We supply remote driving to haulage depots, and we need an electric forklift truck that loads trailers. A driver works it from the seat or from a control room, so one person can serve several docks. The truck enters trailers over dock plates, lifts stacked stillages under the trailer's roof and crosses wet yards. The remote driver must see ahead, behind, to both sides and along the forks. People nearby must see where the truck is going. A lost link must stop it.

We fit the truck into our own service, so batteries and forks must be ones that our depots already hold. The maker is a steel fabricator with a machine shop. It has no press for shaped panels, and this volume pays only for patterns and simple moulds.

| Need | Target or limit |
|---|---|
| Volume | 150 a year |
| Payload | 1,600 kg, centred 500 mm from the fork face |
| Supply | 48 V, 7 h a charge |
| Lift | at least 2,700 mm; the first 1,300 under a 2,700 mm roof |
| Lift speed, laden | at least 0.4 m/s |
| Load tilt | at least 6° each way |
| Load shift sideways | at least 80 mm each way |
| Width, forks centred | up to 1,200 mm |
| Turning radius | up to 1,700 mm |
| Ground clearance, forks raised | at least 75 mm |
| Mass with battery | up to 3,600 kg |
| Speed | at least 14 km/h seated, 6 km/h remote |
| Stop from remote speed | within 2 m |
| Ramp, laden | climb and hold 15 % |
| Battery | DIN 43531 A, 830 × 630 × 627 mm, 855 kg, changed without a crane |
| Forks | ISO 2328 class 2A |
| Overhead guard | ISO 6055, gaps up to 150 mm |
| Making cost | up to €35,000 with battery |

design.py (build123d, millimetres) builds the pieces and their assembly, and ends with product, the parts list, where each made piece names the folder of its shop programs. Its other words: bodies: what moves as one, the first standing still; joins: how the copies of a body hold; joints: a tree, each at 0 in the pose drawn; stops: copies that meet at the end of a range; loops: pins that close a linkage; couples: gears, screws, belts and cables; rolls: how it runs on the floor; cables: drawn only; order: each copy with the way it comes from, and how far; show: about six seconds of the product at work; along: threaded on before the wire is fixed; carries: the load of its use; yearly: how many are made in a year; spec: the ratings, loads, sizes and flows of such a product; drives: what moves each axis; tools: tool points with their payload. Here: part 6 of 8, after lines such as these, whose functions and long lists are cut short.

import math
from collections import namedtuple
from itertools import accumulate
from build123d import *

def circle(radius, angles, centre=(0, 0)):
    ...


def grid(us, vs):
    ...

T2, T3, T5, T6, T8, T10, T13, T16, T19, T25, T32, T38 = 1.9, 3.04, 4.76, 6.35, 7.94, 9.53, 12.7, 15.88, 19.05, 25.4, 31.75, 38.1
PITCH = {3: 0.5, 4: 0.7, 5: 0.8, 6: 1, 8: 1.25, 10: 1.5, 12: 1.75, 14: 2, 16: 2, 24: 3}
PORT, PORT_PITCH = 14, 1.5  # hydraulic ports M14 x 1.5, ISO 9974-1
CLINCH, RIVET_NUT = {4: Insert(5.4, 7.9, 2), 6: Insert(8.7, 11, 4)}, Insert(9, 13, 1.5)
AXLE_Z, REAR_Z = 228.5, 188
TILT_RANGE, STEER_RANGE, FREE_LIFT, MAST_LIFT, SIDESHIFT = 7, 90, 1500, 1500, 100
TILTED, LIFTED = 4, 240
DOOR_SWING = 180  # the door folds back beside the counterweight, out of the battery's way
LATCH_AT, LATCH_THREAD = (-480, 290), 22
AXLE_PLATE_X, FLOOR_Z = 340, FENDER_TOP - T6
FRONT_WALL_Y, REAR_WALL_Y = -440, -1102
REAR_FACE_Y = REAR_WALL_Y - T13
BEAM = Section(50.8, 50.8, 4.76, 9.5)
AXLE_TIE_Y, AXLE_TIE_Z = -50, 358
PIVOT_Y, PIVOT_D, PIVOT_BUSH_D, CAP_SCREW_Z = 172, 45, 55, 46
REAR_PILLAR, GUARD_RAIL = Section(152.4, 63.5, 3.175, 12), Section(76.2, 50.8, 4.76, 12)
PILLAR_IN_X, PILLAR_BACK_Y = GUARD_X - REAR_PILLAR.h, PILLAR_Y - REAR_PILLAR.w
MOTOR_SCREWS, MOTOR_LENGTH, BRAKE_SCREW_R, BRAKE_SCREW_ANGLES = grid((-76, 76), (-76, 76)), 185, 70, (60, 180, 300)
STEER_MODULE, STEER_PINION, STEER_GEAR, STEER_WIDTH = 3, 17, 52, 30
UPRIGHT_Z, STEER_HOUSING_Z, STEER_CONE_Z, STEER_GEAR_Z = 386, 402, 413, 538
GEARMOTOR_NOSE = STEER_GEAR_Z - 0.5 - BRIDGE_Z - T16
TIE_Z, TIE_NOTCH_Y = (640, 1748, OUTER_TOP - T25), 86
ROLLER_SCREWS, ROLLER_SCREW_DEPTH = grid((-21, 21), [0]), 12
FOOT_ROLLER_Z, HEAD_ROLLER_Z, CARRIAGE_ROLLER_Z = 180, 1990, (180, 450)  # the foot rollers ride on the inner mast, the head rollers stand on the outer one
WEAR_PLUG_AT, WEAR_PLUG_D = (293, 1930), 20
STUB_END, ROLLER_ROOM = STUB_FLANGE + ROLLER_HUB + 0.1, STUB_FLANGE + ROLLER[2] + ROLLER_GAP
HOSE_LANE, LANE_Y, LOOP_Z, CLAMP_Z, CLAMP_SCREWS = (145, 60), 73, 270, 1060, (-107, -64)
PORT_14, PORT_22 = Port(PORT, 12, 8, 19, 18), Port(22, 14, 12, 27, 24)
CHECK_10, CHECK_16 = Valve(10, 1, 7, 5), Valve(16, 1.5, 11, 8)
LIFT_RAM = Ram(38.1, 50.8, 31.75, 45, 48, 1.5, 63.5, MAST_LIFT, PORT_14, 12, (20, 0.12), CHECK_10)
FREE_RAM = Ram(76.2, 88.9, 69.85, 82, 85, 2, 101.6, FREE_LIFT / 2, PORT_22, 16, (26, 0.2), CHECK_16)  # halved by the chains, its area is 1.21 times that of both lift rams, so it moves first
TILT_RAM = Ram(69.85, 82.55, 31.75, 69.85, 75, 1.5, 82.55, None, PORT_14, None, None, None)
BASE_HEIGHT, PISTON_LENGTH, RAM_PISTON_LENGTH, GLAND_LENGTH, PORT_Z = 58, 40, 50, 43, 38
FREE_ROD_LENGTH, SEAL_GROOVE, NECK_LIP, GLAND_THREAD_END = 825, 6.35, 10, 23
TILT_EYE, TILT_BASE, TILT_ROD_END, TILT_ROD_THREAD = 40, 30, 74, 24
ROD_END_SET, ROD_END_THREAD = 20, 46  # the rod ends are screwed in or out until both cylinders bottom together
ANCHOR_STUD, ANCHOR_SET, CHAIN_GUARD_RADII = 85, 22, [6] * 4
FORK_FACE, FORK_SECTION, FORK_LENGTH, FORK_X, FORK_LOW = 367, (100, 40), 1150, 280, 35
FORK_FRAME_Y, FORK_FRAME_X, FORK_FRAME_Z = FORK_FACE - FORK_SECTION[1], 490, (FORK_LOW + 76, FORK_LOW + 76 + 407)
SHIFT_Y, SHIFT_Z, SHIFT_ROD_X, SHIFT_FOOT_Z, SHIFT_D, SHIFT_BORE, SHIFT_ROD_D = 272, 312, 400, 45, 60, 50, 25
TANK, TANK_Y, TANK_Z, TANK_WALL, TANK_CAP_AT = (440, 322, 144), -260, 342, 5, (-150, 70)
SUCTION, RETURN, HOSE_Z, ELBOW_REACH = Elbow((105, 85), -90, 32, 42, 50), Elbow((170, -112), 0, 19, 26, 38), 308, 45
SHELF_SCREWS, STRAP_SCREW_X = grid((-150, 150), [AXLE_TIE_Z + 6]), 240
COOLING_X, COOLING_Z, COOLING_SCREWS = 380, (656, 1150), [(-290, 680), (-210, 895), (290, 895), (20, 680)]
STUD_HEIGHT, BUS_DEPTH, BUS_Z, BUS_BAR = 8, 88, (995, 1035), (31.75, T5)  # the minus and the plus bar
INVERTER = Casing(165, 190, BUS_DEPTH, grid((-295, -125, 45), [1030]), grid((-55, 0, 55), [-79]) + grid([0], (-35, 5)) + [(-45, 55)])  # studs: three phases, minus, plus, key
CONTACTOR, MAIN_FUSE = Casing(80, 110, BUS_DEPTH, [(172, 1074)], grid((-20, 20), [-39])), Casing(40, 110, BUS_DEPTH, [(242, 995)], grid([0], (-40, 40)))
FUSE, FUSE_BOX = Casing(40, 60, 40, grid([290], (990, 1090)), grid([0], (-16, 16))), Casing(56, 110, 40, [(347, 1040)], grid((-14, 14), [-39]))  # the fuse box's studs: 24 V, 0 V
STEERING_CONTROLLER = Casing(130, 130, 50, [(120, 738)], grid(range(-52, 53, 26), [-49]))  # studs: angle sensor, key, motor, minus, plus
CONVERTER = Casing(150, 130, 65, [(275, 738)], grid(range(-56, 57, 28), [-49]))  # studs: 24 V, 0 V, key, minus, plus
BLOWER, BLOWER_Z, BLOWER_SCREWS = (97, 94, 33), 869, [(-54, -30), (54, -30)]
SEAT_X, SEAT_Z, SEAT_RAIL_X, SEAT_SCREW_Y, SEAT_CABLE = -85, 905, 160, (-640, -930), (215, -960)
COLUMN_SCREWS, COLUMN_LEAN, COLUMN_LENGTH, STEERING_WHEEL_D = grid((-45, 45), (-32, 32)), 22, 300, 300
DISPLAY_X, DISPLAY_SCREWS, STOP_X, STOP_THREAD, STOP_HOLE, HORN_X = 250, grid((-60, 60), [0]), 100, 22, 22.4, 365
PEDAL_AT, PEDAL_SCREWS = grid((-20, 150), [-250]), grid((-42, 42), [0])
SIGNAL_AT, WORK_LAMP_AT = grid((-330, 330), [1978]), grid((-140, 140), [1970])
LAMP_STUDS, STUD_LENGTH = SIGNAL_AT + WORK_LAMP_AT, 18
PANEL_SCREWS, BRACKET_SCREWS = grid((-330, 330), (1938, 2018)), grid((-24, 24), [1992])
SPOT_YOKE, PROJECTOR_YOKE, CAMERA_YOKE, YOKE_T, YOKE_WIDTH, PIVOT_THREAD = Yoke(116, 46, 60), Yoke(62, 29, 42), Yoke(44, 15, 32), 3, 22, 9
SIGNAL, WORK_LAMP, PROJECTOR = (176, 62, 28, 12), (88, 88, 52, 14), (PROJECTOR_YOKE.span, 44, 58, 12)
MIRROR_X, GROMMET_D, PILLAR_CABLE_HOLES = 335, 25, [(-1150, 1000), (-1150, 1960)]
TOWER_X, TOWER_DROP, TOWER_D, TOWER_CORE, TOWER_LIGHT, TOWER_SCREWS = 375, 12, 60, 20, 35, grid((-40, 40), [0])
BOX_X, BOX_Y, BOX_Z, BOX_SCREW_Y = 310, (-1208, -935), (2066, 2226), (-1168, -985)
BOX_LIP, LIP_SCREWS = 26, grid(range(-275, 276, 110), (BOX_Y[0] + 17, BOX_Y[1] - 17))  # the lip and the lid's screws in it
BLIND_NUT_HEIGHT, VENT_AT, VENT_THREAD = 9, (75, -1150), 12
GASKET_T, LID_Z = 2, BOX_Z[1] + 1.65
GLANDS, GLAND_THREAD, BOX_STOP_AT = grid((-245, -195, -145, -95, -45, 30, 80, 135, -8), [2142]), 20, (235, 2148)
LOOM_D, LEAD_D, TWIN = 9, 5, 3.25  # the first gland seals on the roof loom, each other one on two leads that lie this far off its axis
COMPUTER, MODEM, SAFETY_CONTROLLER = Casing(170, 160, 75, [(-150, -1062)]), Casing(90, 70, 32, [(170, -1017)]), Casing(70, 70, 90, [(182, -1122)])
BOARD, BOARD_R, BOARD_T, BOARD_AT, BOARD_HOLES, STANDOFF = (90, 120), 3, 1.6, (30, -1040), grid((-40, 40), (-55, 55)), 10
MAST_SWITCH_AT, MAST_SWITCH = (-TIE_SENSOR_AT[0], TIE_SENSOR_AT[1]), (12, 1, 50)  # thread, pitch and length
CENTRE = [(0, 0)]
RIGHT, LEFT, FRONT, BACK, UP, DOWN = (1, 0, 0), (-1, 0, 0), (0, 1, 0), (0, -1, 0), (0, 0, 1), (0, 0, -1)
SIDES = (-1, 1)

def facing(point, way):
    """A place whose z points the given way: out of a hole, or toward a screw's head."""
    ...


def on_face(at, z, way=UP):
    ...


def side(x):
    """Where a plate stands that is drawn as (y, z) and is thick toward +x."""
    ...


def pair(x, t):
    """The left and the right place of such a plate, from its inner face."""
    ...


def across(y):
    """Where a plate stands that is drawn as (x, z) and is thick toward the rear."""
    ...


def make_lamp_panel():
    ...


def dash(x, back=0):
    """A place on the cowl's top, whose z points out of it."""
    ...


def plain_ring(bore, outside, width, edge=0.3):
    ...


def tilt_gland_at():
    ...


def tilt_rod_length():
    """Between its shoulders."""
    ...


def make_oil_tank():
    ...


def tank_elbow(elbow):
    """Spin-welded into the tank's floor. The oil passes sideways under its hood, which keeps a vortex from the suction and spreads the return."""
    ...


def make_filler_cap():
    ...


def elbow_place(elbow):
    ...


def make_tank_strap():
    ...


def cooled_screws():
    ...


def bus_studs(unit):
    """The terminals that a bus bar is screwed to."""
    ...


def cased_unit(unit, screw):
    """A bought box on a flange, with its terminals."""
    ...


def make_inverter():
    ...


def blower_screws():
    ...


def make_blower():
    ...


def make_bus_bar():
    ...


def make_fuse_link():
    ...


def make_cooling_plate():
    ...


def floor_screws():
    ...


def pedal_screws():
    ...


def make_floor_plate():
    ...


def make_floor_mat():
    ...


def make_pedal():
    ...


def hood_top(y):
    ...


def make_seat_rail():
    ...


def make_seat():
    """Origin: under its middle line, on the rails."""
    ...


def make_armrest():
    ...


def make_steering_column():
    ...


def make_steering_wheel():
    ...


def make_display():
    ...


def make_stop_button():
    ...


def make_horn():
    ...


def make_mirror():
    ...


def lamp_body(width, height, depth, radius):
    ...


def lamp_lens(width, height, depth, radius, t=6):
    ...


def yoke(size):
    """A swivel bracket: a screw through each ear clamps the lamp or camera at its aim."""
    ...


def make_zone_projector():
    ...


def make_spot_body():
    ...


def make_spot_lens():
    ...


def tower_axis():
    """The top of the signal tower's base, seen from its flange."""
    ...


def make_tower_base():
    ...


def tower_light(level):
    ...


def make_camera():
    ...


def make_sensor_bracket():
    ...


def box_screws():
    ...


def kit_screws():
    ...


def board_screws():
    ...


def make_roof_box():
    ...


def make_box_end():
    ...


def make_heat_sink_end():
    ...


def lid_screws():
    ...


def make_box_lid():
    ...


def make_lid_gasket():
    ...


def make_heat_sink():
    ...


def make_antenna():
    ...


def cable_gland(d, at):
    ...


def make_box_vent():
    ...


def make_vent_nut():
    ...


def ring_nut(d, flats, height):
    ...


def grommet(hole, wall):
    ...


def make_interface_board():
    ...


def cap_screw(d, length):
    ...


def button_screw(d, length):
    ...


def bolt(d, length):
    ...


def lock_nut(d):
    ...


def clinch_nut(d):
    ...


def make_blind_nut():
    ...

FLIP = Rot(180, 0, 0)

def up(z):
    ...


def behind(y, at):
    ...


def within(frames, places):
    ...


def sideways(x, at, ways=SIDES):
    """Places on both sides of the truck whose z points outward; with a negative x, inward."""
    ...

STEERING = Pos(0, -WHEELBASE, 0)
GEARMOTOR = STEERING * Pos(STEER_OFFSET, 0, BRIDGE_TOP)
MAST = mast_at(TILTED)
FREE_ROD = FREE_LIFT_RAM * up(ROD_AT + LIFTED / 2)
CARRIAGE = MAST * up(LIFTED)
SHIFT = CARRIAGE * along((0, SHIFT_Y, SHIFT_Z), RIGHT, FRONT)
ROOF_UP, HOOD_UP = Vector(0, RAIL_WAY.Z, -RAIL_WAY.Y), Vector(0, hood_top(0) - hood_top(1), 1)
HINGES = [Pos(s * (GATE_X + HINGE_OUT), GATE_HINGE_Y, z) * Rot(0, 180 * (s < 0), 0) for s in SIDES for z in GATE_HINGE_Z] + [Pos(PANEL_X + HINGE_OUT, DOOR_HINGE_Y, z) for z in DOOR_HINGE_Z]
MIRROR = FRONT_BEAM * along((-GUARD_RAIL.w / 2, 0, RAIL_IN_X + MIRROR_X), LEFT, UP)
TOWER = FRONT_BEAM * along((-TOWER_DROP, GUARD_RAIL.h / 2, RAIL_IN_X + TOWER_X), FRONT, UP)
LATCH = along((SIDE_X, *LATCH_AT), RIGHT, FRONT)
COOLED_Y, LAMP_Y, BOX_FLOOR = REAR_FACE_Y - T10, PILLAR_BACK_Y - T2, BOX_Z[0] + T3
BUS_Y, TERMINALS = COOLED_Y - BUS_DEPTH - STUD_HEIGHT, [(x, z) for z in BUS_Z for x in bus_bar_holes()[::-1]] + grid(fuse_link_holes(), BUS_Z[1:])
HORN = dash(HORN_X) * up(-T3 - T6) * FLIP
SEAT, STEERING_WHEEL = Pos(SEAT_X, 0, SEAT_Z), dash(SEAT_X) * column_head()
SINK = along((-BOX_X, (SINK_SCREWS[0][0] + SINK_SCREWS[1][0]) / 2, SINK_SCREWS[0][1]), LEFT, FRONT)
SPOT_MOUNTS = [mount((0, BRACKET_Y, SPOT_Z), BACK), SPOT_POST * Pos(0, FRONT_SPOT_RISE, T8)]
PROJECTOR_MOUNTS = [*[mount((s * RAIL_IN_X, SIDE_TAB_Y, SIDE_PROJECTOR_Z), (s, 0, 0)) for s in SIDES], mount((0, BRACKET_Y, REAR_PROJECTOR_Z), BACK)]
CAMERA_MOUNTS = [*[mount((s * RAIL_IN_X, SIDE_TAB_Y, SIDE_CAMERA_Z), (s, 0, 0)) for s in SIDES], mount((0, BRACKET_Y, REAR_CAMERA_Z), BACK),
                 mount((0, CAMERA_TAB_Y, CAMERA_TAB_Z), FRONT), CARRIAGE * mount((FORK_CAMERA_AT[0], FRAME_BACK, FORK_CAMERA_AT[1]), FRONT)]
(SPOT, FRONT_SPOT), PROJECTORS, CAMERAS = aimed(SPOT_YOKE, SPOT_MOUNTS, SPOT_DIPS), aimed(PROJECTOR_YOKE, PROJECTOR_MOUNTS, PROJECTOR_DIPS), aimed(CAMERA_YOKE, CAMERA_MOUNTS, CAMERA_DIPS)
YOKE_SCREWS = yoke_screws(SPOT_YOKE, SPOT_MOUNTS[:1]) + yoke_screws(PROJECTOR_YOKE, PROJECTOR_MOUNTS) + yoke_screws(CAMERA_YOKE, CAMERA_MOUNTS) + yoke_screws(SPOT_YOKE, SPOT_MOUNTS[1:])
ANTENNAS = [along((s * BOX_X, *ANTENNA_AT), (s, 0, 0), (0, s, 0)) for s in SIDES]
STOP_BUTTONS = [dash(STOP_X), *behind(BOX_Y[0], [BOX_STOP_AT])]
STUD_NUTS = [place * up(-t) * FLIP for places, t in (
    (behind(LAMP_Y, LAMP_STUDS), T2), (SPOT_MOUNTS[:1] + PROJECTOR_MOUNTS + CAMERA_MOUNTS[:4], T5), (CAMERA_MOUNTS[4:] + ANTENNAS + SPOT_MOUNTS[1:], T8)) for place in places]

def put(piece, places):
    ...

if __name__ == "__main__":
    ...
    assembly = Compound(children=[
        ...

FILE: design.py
        *put(clinch_nut(6), on_face(grid((-STRAP_SCREW_X, STRAP_SCREW_X), [TANK_Y]), TANK_Z - T3, DOWN)),  # Strap nut
        *put(button_screw(5, 8), [facing((x, y + way * T3, z), (0, way, 0)) for y, way in ((FRONT_WALL_Y, 1), (AXLE_TIE_Y - BEAM.w / 2, -1)) for x, z in SHELF_SCREWS]),  # Shelf screw
        Pos(0, TANK_Y, TANK_Z) * make_oil_tank(),  # Oil tank-1
        elbow_place(SUCTION) * tank_elbow(SUCTION),  # Tank fitting-1
        elbow_place(RETURN) * tank_elbow(RETURN),  # Return fitting-1
        Pos(TANK_CAP_AT[0], TANK_Y + TANK_CAP_AT[1], TANK_Z + TANK[2]) * make_filler_cap(),  # Filler cap-1
        across(TANK_Y) * Pos(0, TANK_Z) * make_tank_strap(),  # Tank strap-1
        *put(button_screw(6, 10), on_face(grid((-STRAP_SCREW_X, STRAP_SCREW_X), [TANK_Y]), TANK_Z + T2)),  # Strap screw
        across(REAR_FACE_Y) * make_cooling_plate(),  # Cooling plate-1
        *put(cap_screw(8, 20), behind(COOLED_Y, COOLING_SCREWS)),  # Cooling plate screw
        *put(make_inverter(), behind(COOLED_Y, INVERTER.places)),  # Inverter
        *put(cased_unit(CONVERTER, 6), behind(COOLED_Y, CONVERTER.places)),  # Converter
        *put(cased_unit(STEERING_CONTROLLER, 6), behind(COOLED_Y, STEERING_CONTROLLER.places)),  # Steering controller
        *put(cased_unit(CONTACTOR, 6), behind(COOLED_Y, CONTACTOR.places)),  # Line contactor
        *put(cased_unit(MAIN_FUSE, 6), behind(COOLED_Y, MAIN_FUSE.places)),  # Main fuse
        *put(cased_unit(FUSE, 6), behind(COOLED_Y, FUSE.places[:1])),  # Steering fuse
        *put(cased_unit(FUSE, 6), behind(COOLED_Y, FUSE.places[1:])),  # Control fuse
        *put(cased_unit(FUSE_BOX, 6), behind(COOLED_Y, FUSE_BOX.places)),  # Fuse box
        *put(cap_screw(6, 12), behind(COOLED_Y - 4, cooled_screws())),  # Controller screw
        *put(make_blower(), behind(COOLED_Y, [(x, BLOWER_Z) for x, _ in INVERTER.places])),  # Blower
        *put(button_screw(4, 12), behind(COOLED_Y - 4, blower_screws())),  # Blower screw
        *put(make_bus_bar(), behind(BUS_Y, grid([0], BUS_Z))),  # Bus bar
        *put(make_fuse_link(), behind(BUS_Y, grid([0], BUS_Z[1:]))),  # Fuse link
        *put(bolt(8, 16), behind(BUS_Y - BUS_BAR[1], TERMINALS)),  # Terminal bolt
        across(BUS_Y) * Pos(*TERMINALS[0]) * FLIP * lock_nut(8),  # Terminal nut-1
        # Driver's place
        up(FLOOR_Z) * make_floor_plate(),  # Floor plate-1
        up(FLOOR_Z + T6) * make_floor_mat(),  # Floor mat-1
        *put(button_screw(8, 16), on_face(floor_screws(), FLOOR_Z + T6)),  # Floor screw
        *put(make_pedal(), [Pos(x, y, FLOOR_Z + T6) for x, y in PEDAL_AT]),  # Pedal
        *put(button_screw(6, 10), on_face(pedal_screws(), FLOOR_Z + T6 + 4)),  # Pedal screw
        *put(make_seat_rail(), within([Pos(SEAT_X, 0, 0)], pair(SEAT_RAIL_X, T8))),  # Seat rail
        SEAT * make_seat(),  # Seat-1
        SEAT * make_armrest(),  # Armrest-1
        *put(button_screw(8, 12), within([SEAT], sideways(SEAT_RAIL_X + T8 + 4, grid(SEAT_SCREW_Y, [-15])))),  # Seat screw
        dash(SEAT_X) * make_steering_column(),  # Steering column-1
        STEERING_WHEEL * make_steering_wheel(),  # Steering wheel-1
        dash(DISPLAY_X) * make_display(),  # Display-1
        *put(button_screw(6, 14), within([dash(SEAT_X)], on_face(COLUMN_SCREWS, 5)) + within([dash(DISPLAY_X)], on_face(DISPLAY_SCREWS, 4))),  # Dash screw
        *put(make_stop_button(), STOP_BUTTONS),  # Emergency stop button
        *put(ring_nut(STOP_THREAD, 27, 7), within(STOP_BUTTONS, [up(-T3) * FLIP])),  # Stop button nut
        HORN * make_horn(),  # Horn-1
        MIRROR * up(RIVET_NUT.height) * make_mirror(),  # Mirror-1
        # Lamps, cameras and roof box
        across(PILLAR_BACK_Y) * make_lamp_panel(),  # Lamp panel-1
        *put(button_screw(5, 8), behind(LAMP_Y, PANEL_SCREWS)),  # Lamp panel screw
        *put(lamp_body(*SIGNAL), behind(LAMP_Y, SIGNAL_AT)),  # Signal lamp

        *put(lamp_lens(*SIGNAL, 10), behind(LAMP_Y, SIGNAL_AT)),  # Signal lens
        *put(lamp_body(*WORK_LAMP), behind(LAMP_Y, WORK_LAMP_AT)),  # Work lamp
        *put(lamp_lens(*WORK_LAMP), behind(LAMP_Y, WORK_LAMP_AT)),  # Work lamp lens
        side(0) * make_sensor_bracket(),  # Sensor bracket-1
        *put(button_screw(5, 12), behind(LAMP_Y - T5, BRACKET_SCREWS)),  # Bracket screw
        *put(yoke(SPOT_YOKE), SPOT_MOUNTS),  # Spot yoke
        *put(make_spot_body(), [SPOT, FRONT_SPOT]),  # Floor spot
        *put(make_spot_lens(), [SPOT, FRONT_SPOT]),  # Floor spot lens
        *put(yoke(PROJECTOR_YOKE), PROJECTOR_MOUNTS),  # Projector yoke
        *put(make_zone_projector(), PROJECTORS),  # Zone projector
        *put(lamp_lens(*PROJECTOR), PROJECTORS),  # Zone projector lens
        TOWER * make_tower_base(),  # Signal tower-1
        TOWER * tower_axis() * tower_light(0),  # Green tower lens-1
        TOWER * tower_axis() * tower_light(1),  # Amber tower lens-1
        TOWER * tower_axis() * tower_light(2),  # Red tower lens-1
        *put(button_screw(5, 10), within([TOWER], on_face(TOWER_SCREWS, 4))),  # Tower screw
        *put(yoke(CAMERA_YOKE), CAMERA_MOUNTS),  # Camera yoke
        *put(make_camera(), CAMERAS),  # Camera
        *put(cap_screw(5, 10), YOKE_SCREWS),  # Yoke screw
        *put(lock_nut(8), STUD_NUTS),  # Stud nut
        side(0) * make_roof_box(),  # Roof box-1
        side(-BOX_X) * make_heat_sink_end(),  # Heat sink end-1
        side(BOX_X - T8) * make_box_end(),  # Box end-1
        *put(make_blind_nut(), on_face(LIP_SCREWS, BOX_Z[1] - T3, DOWN)),  # Lid nut
        Pos(*VENT_AT, BOX_Z[0]) * FLIP * make_box_vent(),  # Box vent-1
        Pos(*VENT_AT, BOX_FLOOR) * make_vent_nut(),  # Vent nut-1
        *put(button_screw(6, 12), on_face(box_screws(), BOX_FLOOR)),  # Roof box screw
        up(BOX_Z[1]) * make_lid_gasket(),  # Lid gasket-1
        side(0) * make_box_lid(),  # Box lid-1
        *put(button_screw(4, 12), on_face(lid_screws(), LID_Z + T2)),  # Lid screw
        SINK * make_heat_sink(),  # Heat sink-1
        *put(button_screw(4, 10), within([SINK], on_face(grid((-67, 67), [0]), 4))),  # Heat sink screw
        *put(make_antenna(), ANTENNAS),  # Antenna
        *put(cable_gland(LOOM_D, CENTRE), behind(BOX_Y[0], GLANDS[:1])),  # Cable gland
        *put(cable_gland(LEAD_D, grid((-TWIN, TWIN), [0])), behind(BOX_Y[0], GLANDS[1:])),  # Twin gland
        *put(ring_nut(GLAND_THREAD, 26, 5), within(behind(BOX_Y[0], GLANDS), [up(-T3) * FLIP])),  # Gland nut
        *put(grommet(GROMMET_D, REAR_PILLAR.wall), [*sideways(-PILLAR_IN_X, PILLAR_CABLE_HOLES, [-1]), facing((*SEAT_CABLE, hood_top(SEAT_CABLE[1])), HOOD_UP)]),  # Grommet
        Pos(*COMPUTER.places[0], BOX_FLOOR) * cased_unit(COMPUTER, 4),  # Computer-1
        Pos(*MODEM.places[0], BOX_FLOOR) * cased_unit(MODEM, 4),  # Modem-1
        Pos(*SAFETY_CONTROLLER.places[0], BOX_FLOOR) * cased_unit(SAFETY_CONTROLLER, 4),  # Safety controller-1
        *put(clinch_nut(4), on_face(kit_screws(), BOX_Z[0], DOWN)),  # Kit nut
        *put(button_screw(4, 10), on_face(kit_screws(), BOX_FLOOR + 4)),  # Kit screw
        *put(plain_ring(3, 4.2, STANDOFF, 0), on_face(board_screws(), BOX_Z[0])),  # Standoff
        Pos(*BOARD_AT, BOX_Z[0] + STANDOFF) * make_interface_board(),  # Interface board-1
        *put(cap_screw(3, 6), on_face(board_screws(), BOX_Z[0] + STANDOFF + BOARD_T)),  # Board screw
    ])


# The product

S355, C45, CRMO, CASE_STEEL, IRON = "structural steel S355", "steel C45", "alloy steel 42CrMo4", "case-hardening steel 16MnCr5", "cast iron"
ALUMINIUM, SHAFTING, ACETAL = "aluminium 5052-H32", "hardened shaft steel", "acetal (POM)"
YELLOW, BLUE, GREY, DARK, BLACK, MAST_GREY = "#f0a21a paint", "#2f6cb4 paint", "#565b64 paint", "#34373c paint", "#17181a paint", "#484d56 paint"


def made(material, finish, *names, **more):
    return {name: {"folder": name.lower().replace(" ", "_"), "material": material, "finish": finish, **more} for name in names}


def bought(what, finish, grams, *names, material="mild steel S235", **more):
    return {name: {"bought": what, "finish": finish, "material": material, "grams": grams, **more} for name in names}


def standard(what, *names):
    return {name: {"bought": what} for name in names}


def thread(male, d, pitch, z0, z1, at=(0, 0)):
    return {"male": male, "d": d, "pitch": pitch, "from": [*at, z0], "to": [*at, z1]}


def gland_threads(ram, male, z=0):
    return [thread(male, ram.thread, ram.pitch, z + 25, z + GLAND_LENGTH - 4) if male else thread(male, ram.thread, ram.pitch, z + GLAND_LENGTH, z + GLAND_THREAD_END)]


def check_threads(size):
    return [thread(True, size.thread, size.pitch, 0, -size.length)]


def pivot_threads(size):
    return [{"male": False, "d": 5, "pitch": PITCH[5], "from": [s * size.span / 2, 0, size.pivot], "to": [s * (size.span / 2 - PIVOT_THREAD), 0, size.pivot]} for s in SIDES]


def terminal_threads(unit):
    return [thread(False, 8, 1.25, unit.depth + STUD_HEIGHT, unit.depth - STUD_HEIGHT, at) for at in bus_studs(unit)]


STUD, NIPPLE = [thread(True, 8, 1.25, 0, -STUD_LENGTH)], [thread(True, 6, 1, 0, -6)]
DRIVE_MOTOR = "48 V 4.5 kW induction motor, 17.5 N m rated, 52 N m peak, 5200 rpm, with quadrature encoder and thermistor"
BRAKE = "spring-applied disc brake 35 N m, 48 V 50 W"
STEERING_MOTOR = "48 V 0.8 kW servo gearmotor 50:1 with encoder and DIN 5480 splined shaft, 115 N m rated, 290 N m peak"
PUMP = "hydraulic pump unit, 48 V 11.5 kW motor with encoder and 20 cm3 gear pump with flange elbows"
SHIFT_CYLINDER = "through-rod hydraulic cylinder 50/25 x 200 with position encoder"
SEAT_UNIT = "suspension seat with belt switch, armrest and hydraulic levers"
HAND_WHEEL = "steering column with hand wheel, friction brake and two-channel encoder"
HINGE_UNIT, LATCH_UNIT = "screw-on hinge 90 x 100 with 90 degree stop", "quarter-turn cam latch M22 with detent"
COMBINED_BEARING = "sealed combined mast roller bearing 95 x 40 on a weld-on axle, with eccentric side roller 26"
TOWER_UNIT = "LED signal tower 24 V 3 x 2 W with side bracket"
PLASTIC, RUBBER = {"material": "PA6-GF30"}, {"material": "rubber NBR"}

PIECES = {
    **made(S355, DARK, "Belly plate", "Front bulkhead", "Rear bulkhead", "Axle plate", "Axle tie", "Battery bearer", "Door bearer", "Battery rail", "Battery guide", "Anchor block", "Anchor lug", "Guard seat", "Cheek", "Steering plate",
           "Battery stop", "Wheel neck", "Steering bridge", "Gear guard", "Pivot cap", "Tank shelf", "Tank strap", "Floor plate", "Gear cover"),
    **made(S355, YELLOW, "Left fender", "Right fender", "Left side frame", "Right side frame", "Battery door"),
    **made(S355, BLUE, "Side panel", "Front panel", "Rear panel", "Door panel"),
    **made(S355, GREY, "Step sill", "Pillar gusset", "Hood", "Seat rail", "Rear foot", "Front foot", "Left rear pillar", "Right rear pillar", "Pillar cap", "Front pillar", "Roof rail", "Front beam",
           "Head beam", "Waist beam", "Cover bracket", "Brow plate", "Brow rim", "Roof slat", "Cowl", "Dash plate", "Grab handle", "Side tab", "Camera tab", "Spot post", "Gate plate", "Gate striker",
           "Front pillar rib", "Roof rail rib", "Rear pillar rib", "Corner plate"),
    **made(S355, BLACK, "Gate top tube", "Gate low tube", "Gate half ring", "Gate hoop", "Gate knob", "Lamp panel", "Sensor bracket", "Port boss", "Roller plate", "Top bar", "Low bar", "Chain lug",
           "Wire arm", "Chain arm", "Fork frame", "Lower frame bar", "Upper frame bar", "Hanger", "Sideshift lug", "Lower hook", "Camera post", "Crosshead", "Chain guard"),
    **made(S355, MAST_GREY, "Outer channel", "Left channel head", "Right channel head", "Mast foot", "Mast tie", "Head gusset", "Tilt lug", "Inner channel", "Track bar", "Inner tie", "Top tie", "Carriage stop",
           "Cylinder shelf", "Cylinder collar", "Hose bracket", "Guide arm", "Guide stay", "Energy chain guide", "Lift base", "Lift barrel", "Free lift base", "Free lift barrel"),
    **made(S355, "steel", "Pivot stub", "Upright", "Sheave spacer"),
    **made(S355, MAST_GREY, "Lift neck", threads=gland_threads(LIFT_RAM, False, NECK_LIP)),
    **made(S355, MAST_GREY, "Free lift neck", threads=gland_threads(FREE_RAM, False, NECK_LIP)),
    **made(S355, BLACK, "Tilt barrel", threads=gland_threads(TILT_RAM, False, tilt_gland_at())),
    **made("ductile iron", "blackened steel", "Lift gland", threads=gland_threads(LIFT_RAM, True)),
    **made("ductile iron", "blackened steel", "Free lift gland", threads=gland_threads(FREE_RAM, True)),
    **made("ductile iron", "blackened steel", "Tilt gland", threads=gland_threads(TILT_RAM, True)),
    **made("ductile iron", "steel", "Lift piston", "Free lift piston"),
    **made("ductile iron", "steel", "Tilt piston", threads=[thread(False, TILT_ROD_THREAD, 2, 0, PISTON_LENGTH)]),
    **made(SHAFTING, "chrome", "Lift rod", "Free lift rod"),
    **made(C45, "chrome", "Tilt rod", threads=[thread(True, TILT_ROD_THREAD, 2, -36, -5), thread(True, TILT_ROD_THREAD, 2, tilt_rod_length() + ROD_END_THREAD, tilt_rod_length() + 5)]),
    **made(IRON, YELLOW, "Counterweight"),
    **made(IRON, DARK, "Gear housing", "Steering housing"),
    **made("ductile iron", DARK, "Rear hub"),
    **made(S355, "zinc steel", "Tow pin"),
    **made(CRMO, "steel", "Sheave", "Tilt pin", "Sheave axle", "Wheel shaft", "Shaft end washer", "Planet carrier", "Ring gear", "Rear axle"),
    **made(CASE_STEEL, "steel", "Planet pin", "Planet gear", "Sun shaft", "Spur wheel", "Motor pinion", "Steering gear", "Steering pinion"),
    **made("phosphor bronze", "bronze", "Pivot bush"),
    **made("copper", "copper", "Bus bar", "Fuse link"),
    **made(ACETAL, "white plastic", "Slide pad", "Bearing strip", "Hose sheave"),
    **made("ASA", "#565b64 plastic", "Left hood side", "Right hood side", "Rear cover"),
    **made("ABS", "black plastic", "Rear band"),
    **made("HDPE", "white plastic", "Oil tank"),
    **made("rubber", "black rubber", "Floor mat", "Lid gasket"),
    **made(ALUMINIUM, "#76879a paint", "Roof box", "Box end", "Heat sink end", "Box lid"),
    **made(ALUMINIUM, "aluminium", "Cooling plate"),
    **made("aluminium 6061-T6", "aluminium", "Magnet carrier"),
    **made("FR4", "green", "Interface board"),
    **bought("traction battery 48 V 625 Ah, DIN 43531 A", BLACK, 855000, "Battery"),
    **bought("battery connector EN 1175, 640 A, plug with handle", "grey plastic", 1100, "Battery plug", **PLASTIC),
    **bought("battery connector EN 1175, 640 A, socket", "grey plastic", 900, "Battery socket", **PLASTIC),
    **bought("roller track 44 x 668 with 17 steel rollers, 80 kg each", "zinc steel", 3500, "Roller track"),
    **bought(HINGE_UNIT, "blackened steel", 220, "Hinge leaf", "Hinge flap"),
    **bought("screw-on hinge 90 x 100 with 180 degree stop", "blackened steel", 220, "Door hinge leaf", "Door hinge flap"),
    **bought(LATCH_UNIT, "chrome", 50, "Latch cam"),
    **bought(LATCH_UNIT, "chrome", 60, "Latch housing", threads=[thread(True, LATCH_THREAD, 1.5, 0, T10 + T6)]),
    **bought("magnetic gate catch 150 N", "black plastic", 300, "Gate catch", **PLASTIC),
    **bought("flat-head rivet nut M6, steel", "zinc steel", 4, "Rivet nut", threads=[thread(False, 6, 1, -6, -15)]),
    **bought("mushroom knob 63 with M12 stud", "black plastic", 70, "Tow knob", threads=[thread(True, 12, 1.75, 0, -16)], **PLASTIC),
    **bought("self-adhesive reflector, red, left", "#b01c14 plastic", 20, "Left red reflector", material="acrylic"),
    **bought("self-adhesive reflector, red, right", "#b01c14 plastic", 20, "Right red reflector", material="acrylic"),
    **bought("self-adhesive reflector, white, left", "white plastic", 15, "Left white reflector", material="acrylic"),
    **bought("self-adhesive reflector, white, right", "white plastic", 15, "Right white reflector", material="acrylic"),
    **bought("magnetic screw plug DIN 906 M14x1.5", "zinc steel", 12, "Oil plug", threads=[thread(True, PORT, PORT_PITCH, 0, -12)]),
    **bought("breather plug M14x1.5", "brass", 25, "Breather", material="brass C360", threads=[thread(True, PORT, PORT_PITCH, 0, -12)]),
    **{name: piece for size, grams in (("32011", 280), ("32015", 400), ("30208", 215), ("30206", 115))
       for name, piece in bought(f"taper roller bearing {size}", "steel", grams, f"Cone {size}", f"Cup {size}", material="bearing steel 100Cr6").items()},
    **bought("NBR lip seal 70 x 90 x 10", "black rubber", 35, "Wheel shaft seal", **RUBBER),
    **bought("NBR lip seal 110 x 125 x 9", "black rubber", 45, "Upright seal", **RUBBER),
    **bought("NBR lip seal 48 x 82 x 11", "black rubber", 45, "Hub seal", **RUBBER),
    **bought("deep groove ball bearing 16004", "steel", 15, "Pilot bearing inner ring", material="bearing steel 100Cr6"),
    **bought("deep groove ball bearing 16004", "steel", 35, "Pilot bearing outer ring", material="bearing steel 100Cr6"),
    **bought("pull dowel ISO 8735 8 x 36", "steel", 13, "Ring dowel", material="bearing steel 100Cr6"),
    **bought("grease nipple DIN 71412 M6", "zinc steel", 3, "Pivot nipple", "Hanger nipple", threads=NIPPLE),
    **bought("bleed valve M6 taper, 25 MPa", "zinc steel", 3, "Bleed valve", threads=NIPPLE),
    **bought("large washer ISO 7093 M6", "blackened steel", 3, "Cover washer"),
    **bought("shim ring DIN 988 25 x 35 x 0.5", "steel", 1.8, "Preload shim"),
    **bought("drawn cup needle bearing HK 2030", "steel", 35, "Needle bearing", material="bearing steel 100Cr6"),
    **bought("shim ring DIN 988 17 x 24 x 3", "steel", 5, "Sun shaft shim"),
    **standard("BEARING 6203", "Sun bearing inner ring", "Sun bearing outer ring"),
    **bought(DRIVE_MOTOR, DARK, 19000, "Drive motor stator", threads=[thread(False, 8, 1.25, -MOTOR_LENGTH, 16 - MOTOR_LENGTH, p) for p in circle(BRAKE_SCREW_R, BRAKE_SCREW_ANGLES)]),
    **bought(DRIVE_MOTOR, "steel", 9500, "Drive motor rotor"),
    **bought(BRAKE, "zinc steel", 5400, "Brake magnet"),
    **bought(BRAKE, "steel", 700, "Brake disc"),
    **bought("wheel: solid non-marking tyre 18 x 7-8 on rim 4.33R-8", BLACK, 6500, "Front rim"),
    **bought("wheel: solid non-marking tyre 18 x 7-8 on rim 4.33R-8", "#6a6658 rubber", 21000, "Front tyre", material="rubber NR"),
    **bought("wheel: solid non-marking tyre 140/55-9 on rim 4.00E-9", BLACK, 6000, "Rear rim"),
    **bought("wheel: solid non-marking tyre 140/55-9 on rim 4.00E-9", "#6a6658 rubber", 9500, "Rear tyre", material="rubber NR"),
    **bought("spring pin ISO 8752 4 x 36", "blackened steel", 2, "Hub pin", material="spring steel"),
    **bought("lock nut KM8, M40x1.5, with locking insert", "steel", 85, "Upright nut", threads=[thread(False, 40, 1.5, 0, 9)]),
    **bought("slotted lock nut M24x2", "zinc steel", 75, "Hub lock nut", threads=[thread(False, 24, 2, 0, 15)]),
    **bought("snap-in hub cap 62", "black plastic", 12, "Hub cap", material="HDPE"),
    **bought(STEERING_MOTOR, BLACK, 9000, "Steering motor"),
    **bought(STEERING_MOTOR, "steel", 800, "Steering motor shaft", material=CRMO, threads=[thread(False, 10, 1.5, GEARMOTOR_NOSE, GEARMOTOR_NOSE + 22)]),
    **bought("washer DIN 440 M10", "zinc steel", 19, "Pinion washer"),
    **bought("two-channel absolute magnetic encoder, 24 V CAN", "black plastic", 120, "Steering angle sensor", **PLASTIC),
    **bought("weld-on rod eye 25 with spherical plain bearing", BLACK, 420, "Base eye", material=S355),
    **bought("screw-on rod end 25 with spherical plain bearing, M24x2", BLACK, 480, "Rod end", material=S355, threads=[thread(False, TILT_ROD_THREAD, 2, TILT_ROD_END, 43)]),
    **bought("NBR piston seal 69.85 x 60.85 x 6", "black rubber", 6, "Tilt piston seal", **RUBBER),
    **bought("NBR rod seal 31.75 x 38.1 x 4.8", "black rubber", 3, "Rod seal", **RUBBER),
    **bought("NBR wiper 31.75 x 39.75 x 7", "black rubber", 4, "Wiper", **RUBBER),
    **bought("NBR rod seal 69.85 x 76.2 x 4.8", "black rubber", 6, "Free lift rod seal", **RUBBER),
    **bought("NBR wiper 69.85 x 77.85 x 7", "black rubber", 7, "Free lift wiper", **RUBBER),
    **standard("ORING 41.5x2", "Lift gland O-ring"),
    **standard("ORING 36.5x2", "Motor O-ring"),
    **standard("ORING 66.5x2", "Tilt gland O-ring"),
    **standard("ORING 78.5x2", "Free lift gland O-ring"),
    **bought("24 degree cone fitting M14x1.5 with hose burst valve", "zinc steel", 40, "Hose fitting", threads=[thread(True, PORT, PORT_PITCH, 0, -PORT_14.stud)]),
    **bought("24 degree cone fitting M22x1.5 with hose burst valve", "zinc steel", 110, "Free lift fitting", threads=[thread(True, PORT_22.thread, PORT_PITCH, 0, -PORT_22.stud)]),
    **bought("screw-in disc check valve M10x1, 10 l/min", "steel", 3, "Lift check valve", threads=check_threads(CHECK_10)),
    **bought("screw-in disc check valve M16x1.5, 30 l/min", "steel", 12, "Free lift check valve", threads=check_threads(CHECK_16)),
    **bought("hose clamp block with two M6 inserts", "black plastic", 80, "Hose clamp", material="PP",
             threads=[{"male": False, "d": 6, "pitch": 1, "from": [x, HOSE_LANE[1], CLAMP_Z], "to": [x, TIE_NOTCH_Y, CLAMP_Z]} for x in CLAMP_SCREWS]),
    **bought(COMBINED_BEARING, "steel", 525, "Roller stub", material=S355, threads=[thread(False, 5, PITCH[5], STUB_END, STUB_END - ROLLER_SCREW_DEPTH, at) for at in ROLLER_SCREWS]),
    **bought(COMBINED_BEARING, "steel", 1520, "Mast roller", material="bearing steel 100Cr6"),
    **bought(COMBINED_BEARING, "steel", 310, "Side roller", material="bearing steel 100Cr6"),
    **bought("sealed combined mast roller bearing 88.4 x 40 on its axle, tapped M24", "steel", 1820, "Head roller", material="bearing steel 100Cr6", threads=[thread(False, 24, 3, 0, 30)]),
    **bought("bronze wear plug M20x1.5", "bronze", 45, "Wear plug", material="phosphor bronze", threads=[thread(True, WEAR_PLUG_D, PORT_PITCH, 20, 0)]),
    **bought("forged fork arm ISO 2328 class 2A, 100 x 40 x 1150", BLACK, 45000, "Fork", material=CRMO,
             threads=[{"male": False, "d": 16, "pitch": 2, "from": [FORK_FRAME_Y - T16 / 2, FORK_FRAME_Z[1] + 30, FORK_SECTION[0] / 2], "to": [FORK_FRAME_Y - T16 / 2, FORK_FRAME_Z[1], FORK_SECTION[0] / 2]}]),
    **bought("rubber buffer 20 x 10 with M6 stud", "black rubber", 8, "Buffer", threads=[thread(True, 6, 1, 0, -10)], material="rubber NR"),
    **bought("circlip DIN 471 25 x 1.2", "blackened steel", 3, "Sheave circlip", material="spring steel", flexible=True),
    **bought("sealed roller bearing NUP 2205", "steel", 85, "Sheave bearing inner ring", "Sheave bearing outer ring", material="bearing steel 100Cr6"),
    **bought("leaf chain anchor BL534, M16", "zinc steel", 220, "Chain anchor", threads=[thread(True, 16, 2, -2, -ANCHOR_STUD)]),
    **bought("energy chain 32 x 34", "black plastic", 900, "Energy chain", **PLASTIC),
    **bought("end bracket for a 32 x 34 cable carrier", "black plastic", 70, "Chain end bracket", **PLASTIC),
    **bought("draw-wire encoder 2 m, 24 V CAN", "black plastic", 250, "Height encoder", **PLASTIC),
    **bought("inclination encoder, 24 V CAN", "black plastic", 110, "Tilt angle sensor", **PLASTIC),
    **bought("two-channel inductive safety switch M12x1, 4 mm, 24 V", "chrome", 35, "Mast switch", material="brass C360", threads=[thread(True, *MAST_SWITCH[:2], 0, -MAST_SWITCH[2])]),
    **bought(SHIFT_CYLINDER, BLACK, 5000, "Sideshift cylinder"),
    **bought(SHIFT_CYLINDER, "chrome", 3400, "Sideshift rod", threads=[thread(False, 10, 1.5, s * SHIFT_ROD_X, s * (SHIFT_ROD_X - 22)) for s in SIDES]),
    **bought("spring index plunger M16", "zinc steel", 110, "Fork latch pin", threads=[thread(True, 16, 2, 0, -30)]),
    **bought("stacking stillage", "#7d8a9a paint", 45000, "Stillage", prop=True),
    **bought("parts tote", "#23262b plastic", 4000, "Tote", material="PP", prop=True),
    **bought(PUMP, DARK, 42000, "Pump motor"),
    **bought(PUMP, "aluminium", 3500, "Gear pump"),
    **bought("proportional valve block, 48 V coils, with 20 MPa relief, lock valves and pressure sensor", "blackened steel", 10000, "Valve block"),
    **bought("spin-weld suction elbow 32 with anti-vortex hood", "white plastic", 90, "Tank fitting", material="HDPE"),
    **bought("spin-weld return elbow 19 with diffuser", "white plastic", 50, "Return fitting", material="HDPE"),
    **bought("in-line return filter 100 l/min, 10 micron, with bypass", "aluminium", 1600, "Return filter", material="aluminium A380"),
    **bought("filler cap with strainer, breather and dipstick", "black plastic", 150, "Filler cap", **PLASTIC),
    **bought("three-phase inverter 48 V 450 A on a finned base, with key input, precharge, ramped stop, safe torque off, CAN and brake, valve and fan outputs", "aluminium", 4200, "Inverter", material="aluminium A380", threads=terminal_threads(INVERTER)),
    **bought("radial blower 97 x 94 x 33, 24 V 12 W", "black plastic", 180, "Blower", **PLASTIC),
    **bought("isolated converter 48 V to 24 V, 500 W, current limited, with key input", "aluminium", 1500, "Converter", material="aluminium A380"),
    **bought("two-channel steering controller 48 V 70 A with key input, power relay and CAN", "black plastic", 900, "Steering controller", **PLASTIC),
    **bought("line contactor 48 V 800 A with mirror contact and coil suppressor", "black plastic", 1900, "Line contactor", threads=terminal_threads(CONTACTOR), **PLASTIC),
    **bought("fuse 600 A in its holder", "black plastic", 400, "Main fuse", threads=terminal_threads(MAIN_FUSE), **PLASTIC),
    **bought("fuse 63 A in its holder", "black plastic", 130, "Steering fuse", **PLASTIC),
    **bought("fuse 15 A in its holder", "black plastic", 130, "Control fuse", **PLASTIC),
    **bought("fuse and junction box 24 V, five blade fuses of 2 to 10 A", "black plastic", 220, "Fuse box", **PLASTIC),
    **bought("electronic floor pedal, two-channel", "black plastic", 600, "Pedal", **PLASTIC),
    **bought(SEAT_UNIT, "black plastic", 19000, "Seat", **PLASTIC),
    **bought(SEAT_UNIT, "#2a2c30 plastic", 3000, "Armrest", **PLASTIC),
    **bought(HAND_WHEEL, "black plastic", 3000, "Steering column", **PLASTIC),
    **bought(HAND_WHEEL, "black plastic", 900, "Steering wheel", **PLASTIC),
    **bought("truck display with key switch, remote selector, horn key and horn output, 24 V CAN", "black plastic", 500, "Display", **PLASTIC),
    **bought("emergency stop button M22, two channels", "red plastic", 70, "Emergency stop button", threads=[thread(True, STOP_THREAD, 1, 0, -12)], **PLASTIC),
    **bought("ring nut M22x1", "black plastic", 3, "Stop button nut", threads=[thread(False, STOP_THREAD, 1, 0, 7)], **PLASTIC),
    **bought("horn 24 V 30 W, 105 dB", BLACK, 220, "Horn", threads=[thread(True, 8, 1.25, 0, -6)]),
    **bought("panoramic mirror", "#2a2c30 plastic", 300, "Mirror", threads=[thread(True, 6, 1, 0, -16)], **PLASTIC),
    **bought("LED signal lamp 24 V, stop and turn, 3 W each", "black plastic", 160, "Signal lamp", threads=STUD, **PLASTIC),
    **bought("LED signal lamp 24 V, stop and turn, 3 W each", "#c8501a plastic", 60, "Signal lens", material="PC"),
    **bought("LED work lamp 24 V 20 W", BLACK, 450, "Work lamp", threads=STUD, material="aluminium A380"),
    **bought("LED work lamp 24 V 20 W", "white plastic", 40, "Work lamp lens", material="PC"),
    **bought("LED floor spot 24 V 10 W", BLACK, 550, "Floor spot", threads=pivot_threads(SPOT_YOKE), material="aluminium A380"),
    **bought("LED floor spot 24 V 10 W", "#9fb0c4 plastic", 80, "Floor spot lens", material="PC"),
    **bought("LED red zone projector 24 V 10 W", BLACK, 250, "Zone projector", threads=pivot_threads(PROJECTOR_YOKE), material="aluminium A380"),
    **bought("LED red zone projector 24 V 10 W", "red plastic", 15, "Zone projector lens", material="PC"),
    **bought(TOWER_UNIT, "black plastic", 160, "Signal tower", **PLASTIC),
    **bought(TOWER_UNIT, "#0f8f68 plastic", 60, "Green tower lens", material="PC"),
    **bought(TOWER_UNIT, "#d9a010 plastic", 60, "Amber tower lens", material="PC"),
    **bought(TOWER_UNIT, "#b01c14 plastic", 60, "Red tower lens", material="PC"),
    **bought("GMSL2 camera, IP67, powered over its coax", BLACK, 120, "Camera", threads=pivot_threads(CAMERA_YOKE), material="aluminium A380"),
    **bought("swivel bracket 116 with serrated ears and M8 stud", BLACK, 135, "Spot yoke", threads=STUD),
    **bought("swivel bracket 62 with serrated ears and M8 stud", BLACK, 90, "Projector yoke", threads=STUD),
    **bought("swivel bracket 44 with serrated ears and M8 stud", BLACK, 70, "Camera yoke", threads=STUD),
    **bought("finned heat sink 152 x 116", BLACK, 380, "Heat sink", material="aluminium 6063-T6"),
    **bought("5G rod antenna with side bracket", "white plastic", 150, "Antenna", threads=STUD, material="ASA"),
    **bought("cable gland M20x1.5, IP68, for one cable of 7 to 13", "black plastic", 14, "Cable gland", threads=[thread(True, GLAND_THREAD, 1.5, 0, -9)], material="PA6"),
    **bought("cable gland M20x1.5, IP68, with a two-hole insert 2 x 5", "black plastic", 15, "Twin gland", threads=[thread(True, GLAND_THREAD, 1.5, 0, -9)], material="PA6"),
    **bought("breather drain M12x1.5, IP66", "black plastic", 3, "Box vent", threads=[thread(True, VENT_THREAD, 1.5, 0, -10)], material="PA6"),
    **bought("castellated lock nut M12x1.5", "black plastic", 1, "Vent nut", threads=[thread(False, VENT_THREAD, 1.5, 0, 6)], material="PA6"),
    **bought("closed-end self-clinching nut M4", "zinc steel", 3, "Lid nut", threads=[thread(False, 4, PITCH[4], -0.9, BLIND_NUT_HEIGHT - 2)]),
    **bought("gland lock nut M20x1.5", "black plastic", 3, "Gland nut", threads=[thread(False, GLAND_THREAD, 1.5, 0, 5)], material="PA6"),
    **bought("NBR cable grommet 25 x 3", "black rubber", 5, "Grommet", **RUBBER),
    **bought("EPDM cable grommet 14 x 7", "black rubber", 2, "Coax grommet", material="rubber EPDM"),
    **bought("embedded GPU computer with six GMSL2 inputs, 24 V 60 W", "aluminium", 2200, "Computer", material="aluminium 6063-T6"),
    **bought("5G and Wi-Fi modem, 24 V 10 W", BLACK, 300, "Modem", material="aluminium 6063-T6"),
    **bought("two-channel safety controller with speed monitor and delayed outputs, 24 V 5 W", "yellow plastic", 300, "Safety controller", **PLASTIC),
    **standard("MAGNET 10x4", "Sensor magnet"),
    **standard("STANDOFF M3x10", "Standoff"),
    **standard("CLINCH M4", "Kit nut"),
    **standard("CLINCH M6", "Strap nut"),
    **standard("ISO2338 6x24", "Pinion pin"),
    **standard("ISO2338 8x24", "Cover dowel", "Bridge dowel"),
    **standard("ISO7089 M24", "Hub washer"),
    **standard("ISO4032 M16", "Anchor nut"),
    **standard("ISO4035 M12x1", "Mast switch nut"),
    **standard("ISO4035 M16", "Anchor lock nut"),
    **standard("ISO4035 M24x2", "Rod end nut"),
    **standard("ISO7040 M5", "Energy chain nut"),
    **standard("ISO7040 M8", "Stud nut", "Terminal nut"),
    **standard("ISO7040 M10", "Front foot nut"),
    **standard("ISO4017 M8x16", "Terminal bolt"),
    **standard("ISO4017 M10x30", "Front foot bolt"),
    **standard("ISO4017 M12x25", "Rear foot bolt"),
    **standard("ISO4017 M14x25", "Front wheel bolt", "Rear wheel bolt"),
    **standard("ISO4017 M24x45", "Head roller bolt"),
    **standard("ISO4017 M24x55", "Counterweight bolt"),
    **standard("ISO4762 M3x6", "Board screw"),
    **standard("ISO4762 M5x10", "Yoke screw"),
    **standard("ISO4762 M5x12", "Angle sensor screw"),
    **standard("ISO4762 M6x12", "Controller screw"),
    **standard("ISO4762 M6x16", "Plug screw", "Keeper screw", "Mast sensor screw"),
    **standard("ISO4762 M6x25", "Hose clamp screw"),
    **standard("ISO4762 M8x12", "Fork stop screw"),
    **standard("ISO4762 M8x20", "Steering motor screw", "Valve screw", "Cooling plate screw", "Filter screw"),
    **standard("ISO4762 M8x25", "Drive motor screw"),
    **standard("ISO4762 M8x30", "Bridge screw"),
    **standard("ISO4762 M8x60", "Brake screw"),
    **standard("ISO4762 M10x20", "Pump screw", "Pinion screw"),
    **standard("ISO4762 M10x25", "Sideshift cylinder screw"),
    **standard("ISO4762 M10x35", "Sideshift rod screw"),
    **standard("ISO4762 M10x40", "Drive unit screw", "Steering housing screw", "Battery stop screw"),
    **standard("ISO4762 M10x45", "Carriage stop screw"),
    **standard("ISO4762 M10x80", "Crosshead screw"),
    **standard("ISO4762 M12x30", "Lift piston screw"),
    **standard("ISO4762 M12x45", "Rod head screw"),
    **standard("ISO4762 M12x65", "Pivot cap screw"),
    **standard("ISO4762 M16x35", "Free lift piston screw"),
    **standard("ISO7380 M4x10", "Kit screw", "Heat sink screw"),
    **standard("ISO7380 M4x12", "Lid screw", "Blower screw"),
    **standard("ISO7380 M5x8", "Shelf screw", "Lamp panel screw", "Roller track screw"),
    **standard("ISO7380 M5x10", "Catch screw", "Tower screw"),
    **standard("ISO7380 M5x12", "Bracket screw", "Chain end screw"),
    **standard("ISO7380 M5x16", "Energy chain screw"),
    **standard("ISO7380 M6x10", "Gate flap screw", "Gear guard screw", "Strap screw", "Pedal screw"),
    **standard("ISO7380 M6x12", "Hood screw", "Hood side screw", "Rear cover screw", "Roof box screw", "Door leaf screw"),
    **standard("ISO7380 M6x14", "Dash screw"),
    **standard("ISO7380 M6x18", "Door flap screw"),
    **standard("ISO7380 M6x20", "Gate leaf screw"),
    **standard("ISO7380 M8x12", "Seat screw"),
    **standard("ISO7380 M8x16", "Floor screw"),
    **standard("ISO10642 M5x16", "Side roller screw"),
    **standard("ISO10642 M6x16", "Pad screw"),
    **standard("ISO10642 M6x20", "Strip screw"),
    **standard("ISO10642 M8x25", "Camera post screw"),
    **standard("ISO10642 M8x30", "Gear cover screw"),
    **standard("ISO10642 M10x40", "Cylinder foot screw"),
    **standard("ISO10642 M10x50", "Hook screw", "Free lift foot screw"),
    **standard("ISO10642 M12x30", "Shaft end bolt"),
}


def lot(name, count, k=1):
    """The k-th lot of so many copies."""
    return [f"{name}-{n}" for n in range(count * (k - 1) + 1, count * k + 1)]


def each(k, *names):
    return [f"{name}-{k}" for name in names]


def both(*names):
    return each(1, *names) + each(2, *names)


def xyz(vector):
    return [round(v, 4) for v in Vector(vector)]


def z_of(place):
    return place.z_axis.direction


def joined(how, first, *others):
    return [[first, other, how] for other in others]


def joint(name, kind, on, moves, place, way=None, **more):
    """A joint at a place's origin, along its z unless a way is given."""
    return {"name": name, "type": kind, "on": on, "moves": moves, "at": xyz(place.position), "axis": xyz(way or z_of(place)), **more}


HANDS = ((1, "left", -1), (2, "right", 1))
CHANNEL_HEADS, BOTH_BEARERS = each(1, "Left channel head", "Right channel head"), each(1, "Battery bearer", "Door bearer")
ROLLER_SET = "Roller stub", "Mast roller", "Side roller"
MAST_UP, MAST_AHEAD = z_of(MAST), MAST.y_axis.direction

# The mast rollers and their side rollers turn on their axles, the forks are slid along their frame by hand, and pedals, levers and stop buttons move; here each is part of the body that carries it
BODIES = {
    "frame": ["Belly plate-1"],
    "steering": each(1, "Upright", "Wheel neck", "Rear axle", "Steering gear", "Upright nut", "Magnet carrier", "Sensor magnet", "Cone 32015") + ["Cone 32011-5"] + both("Cone 30208", "Cone 30206", "Hub washer", "Hub lock nut", "Hub pin"),
    "steering pinion": each(1, "Steering motor shaft", "Steering pinion", "Pinion washer", "Pinion screw"),
    "outer mast": both("Outer channel") + CHANNEL_HEADS + each(1, "Mast foot", "Height encoder", "Tilt angle sensor", "Mast switch", "Mast switch nut", "Hose bracket", "Hose clamp", "Guide arm", "Guide stay", "Energy chain guide", "Energy chain", "Coax grommet")
    + lot("Mast tie", 3) + lot("Tilt lug", 4) + lot("Tilt pin", 2, 2) + lot("Keeper screw", 2, 2) + ["Tilt angle sensor-2"] + lot("Mast sensor screw", 2, 4) + lot("Mast sensor screw", 2) + lot("Mast sensor screw", 2, 3)
    + both("Head gusset", "Pivot stub", "Lift base", "Lift barrel", "Lift neck", "Lift gland", "Cylinder foot screw", "Rod seal", "Wiper", "Lift gland O-ring", "Hose fitting",
           "Bleed valve", "Head roller", "Head roller bolt", "Wear plug", "Hose clamp screw", "Energy chain screw", "Energy chain nut"),
    "inner mast": each(1, "Top tie", "Carriage stop", "Cylinder shelf", "Cylinder collar", "Free lift base", "Free lift barrel", "Free lift neck", "Free lift gland", "Free lift rod seal", "Free lift wiper", "Free lift gland O-ring",
                       "Free lift fitting", "Free lift foot screw") + ["Bleed valve-3", "Height encoder-2"] + lot("Mast sensor screw", 2, 2)
    + both("Inner channel", "Track bar", "Inner tie", "Lift piston", "Lift rod", "Lift piston screw", "Rod head screw", "Chain anchor", "Anchor nut", "Anchor lock nut", "Buffer")
    + lot("Carriage stop screw", 4) + lot("Lift check valve", 4) + both(*ROLLER_SET) + lot("Side roller screw", 4),
    "crosshead": each(1, "Free lift piston", "Free lift piston screw", "Free lift rod", "Crosshead", "Chain guard", "Sheave axle") + lot("Sheave spacer", 4)
    + both("Free lift check valve", "Crosshead screw", "Sheave bearing inner ring", "Sheave circlip"),
    "carriage": each(1, "Top bar", "Low bar", "Wire arm", "Chain arm", "Chain end bracket", "Sideshift cylinder") + both("Roller plate", "Chain lug", "Slide pad", "Pad screw", "Bearing strip", "Chain end screw")
    + lot("Strip screw", 4) + lot("Sideshift cylinder screw", 4) + [copy for n in (3, 4, 5, 6) for copy in each(n, *ROLLER_SET) + lot("Side roller screw", 2, n)]
    + [copy for n in (3, 4) for copy in each(n, "Chain anchor", "Anchor nut", "Anchor lock nut")],
    "forks": each(1, "Fork frame", "Lower frame bar", "Upper frame bar", "Hanger", "Sideshift rod", "Camera post")
    + both("Hanger nipple", "Sideshift lug", "Sideshift rod screw", "Lower hook", "Fork", "Fork latch pin", "Fork stop screw", "Camera post screw", "Stillage")
    + lot("Hook screw", 4) + lot("Tote", 4) + lot("Yoke screw", 2, 9) + ["Camera-5", "Camera yoke-5", "Stud nut-13"],
    "battery door": each(1, "Battery door", "Door panel", "Latch housing", "Right hood side") + lot("Hood side screw", 3, 2) + lot("Cover washer", 3, 2) + both("Door hinge flap") + lot("Door flap screw", 6),
    "latch": ["Latch cam-1"],
    "hand wheel": ["Steering wheel-1"],
}

JOINTS = [
    joint("steer", "hinge", "frame", "steering", STEERING * up(STEER_GEAR_Z), range=[-STEER_RANGE, STEER_RANGE]),
    joint("steering pinion", "hinge", "frame", "steering pinion", GEARMOTOR),
    joint("tilt", "hinge", "frame", "outer mast", Pos(0, PIVOT_Y, AXLE_Z), RIGHT, range=[-TILT_RANGE - TILTED, TILT_RANGE - TILTED]),
    joint("mast lift", "slide", "outer mast", "inner mast", MAST * Pos(0, PIVOT_Y, FOOT_ROLLER_Z), range=[0, MAST_LIFT]),
    joint("free lift", "slide", "inner mast", "carriage", CARRIAGE * Pos(0, PIVOT_Y, CARRIAGE_ROLLER_Z[1]), range=[-LIFTED, FREE_LIFT - LIFTED]),
    joint("crosshead", "slide", "inner mast", "crosshead", FREE_ROD),
    joint("sideshift", "slide", "carriage", "forks", SHIFT, range=[-SIDESHIFT, SIDESHIFT]),
    joint("battery door", "hinge", "frame", "battery door", HINGES[4], DOWN, range=[0, DOOR_SWING], after={"latch": 90}, holds_by=["Latch cam-1", "Front bulkhead-1"]),
    joint("latch", "hinge", "battery door", "latch", LATCH, holds_by=["Latch cam-1", "Latch housing-1"]),  # the stops of its quarter turn lie inside the bought latch
    joint("hand wheel", "hinge", "frame", "hand wheel", STEERING_WHEEL, holds_by=["Steering wheel-1", "Steering column-1"]),
]
STOPS = [
    {"joint": "tilt", "at": -TILT_RANGE - TILTED, "between": each(1, "Tilt piston", "Tilt gland")},
    {"joint": "tilt", "at": TILT_RANGE - TILTED, "between": each(1, "Tilt piston", "Tilt barrel")},
    {"joint": "mast lift", "at": 0, "between": each(1, "Lift piston", "Lift base")},
    {"joint": "mast lift", "at": MAST_LIFT, "between": each(1, "Lift piston", "Lift gland")},
    {"joint": "free lift", "at": -LIFTED, "between": each(1, "Free lift piston", "Free lift base")},
    {"joint": "free lift", "at": FREE_LIFT - LIFTED, "between": each(1, "Free lift piston", "Free lift gland")},
    *[{"joint": "sideshift", "at": s * SIDESHIFT, "between": each(1, "Sideshift rod", "Sideshift cylinder")} for s in SIDES],
    {"joint": "battery door", "at": DOOR_SWING, "between": each(1, "Door hinge flap", "Door hinge leaf")},
]
COUPLES = [
    {"follows": "steering pinion", "drive": "steer", "ratio": -STEER_GEAR / STEER_PINION, "between": each(1, "Steering pinion", "Steering gear")},
    {"follows": "crosshead", "drive": "free lift", "ratio": 0.5, "cable": True},  # it is the crosshead that pulls the carriage, through the leaf chains
]
LOOPS = []
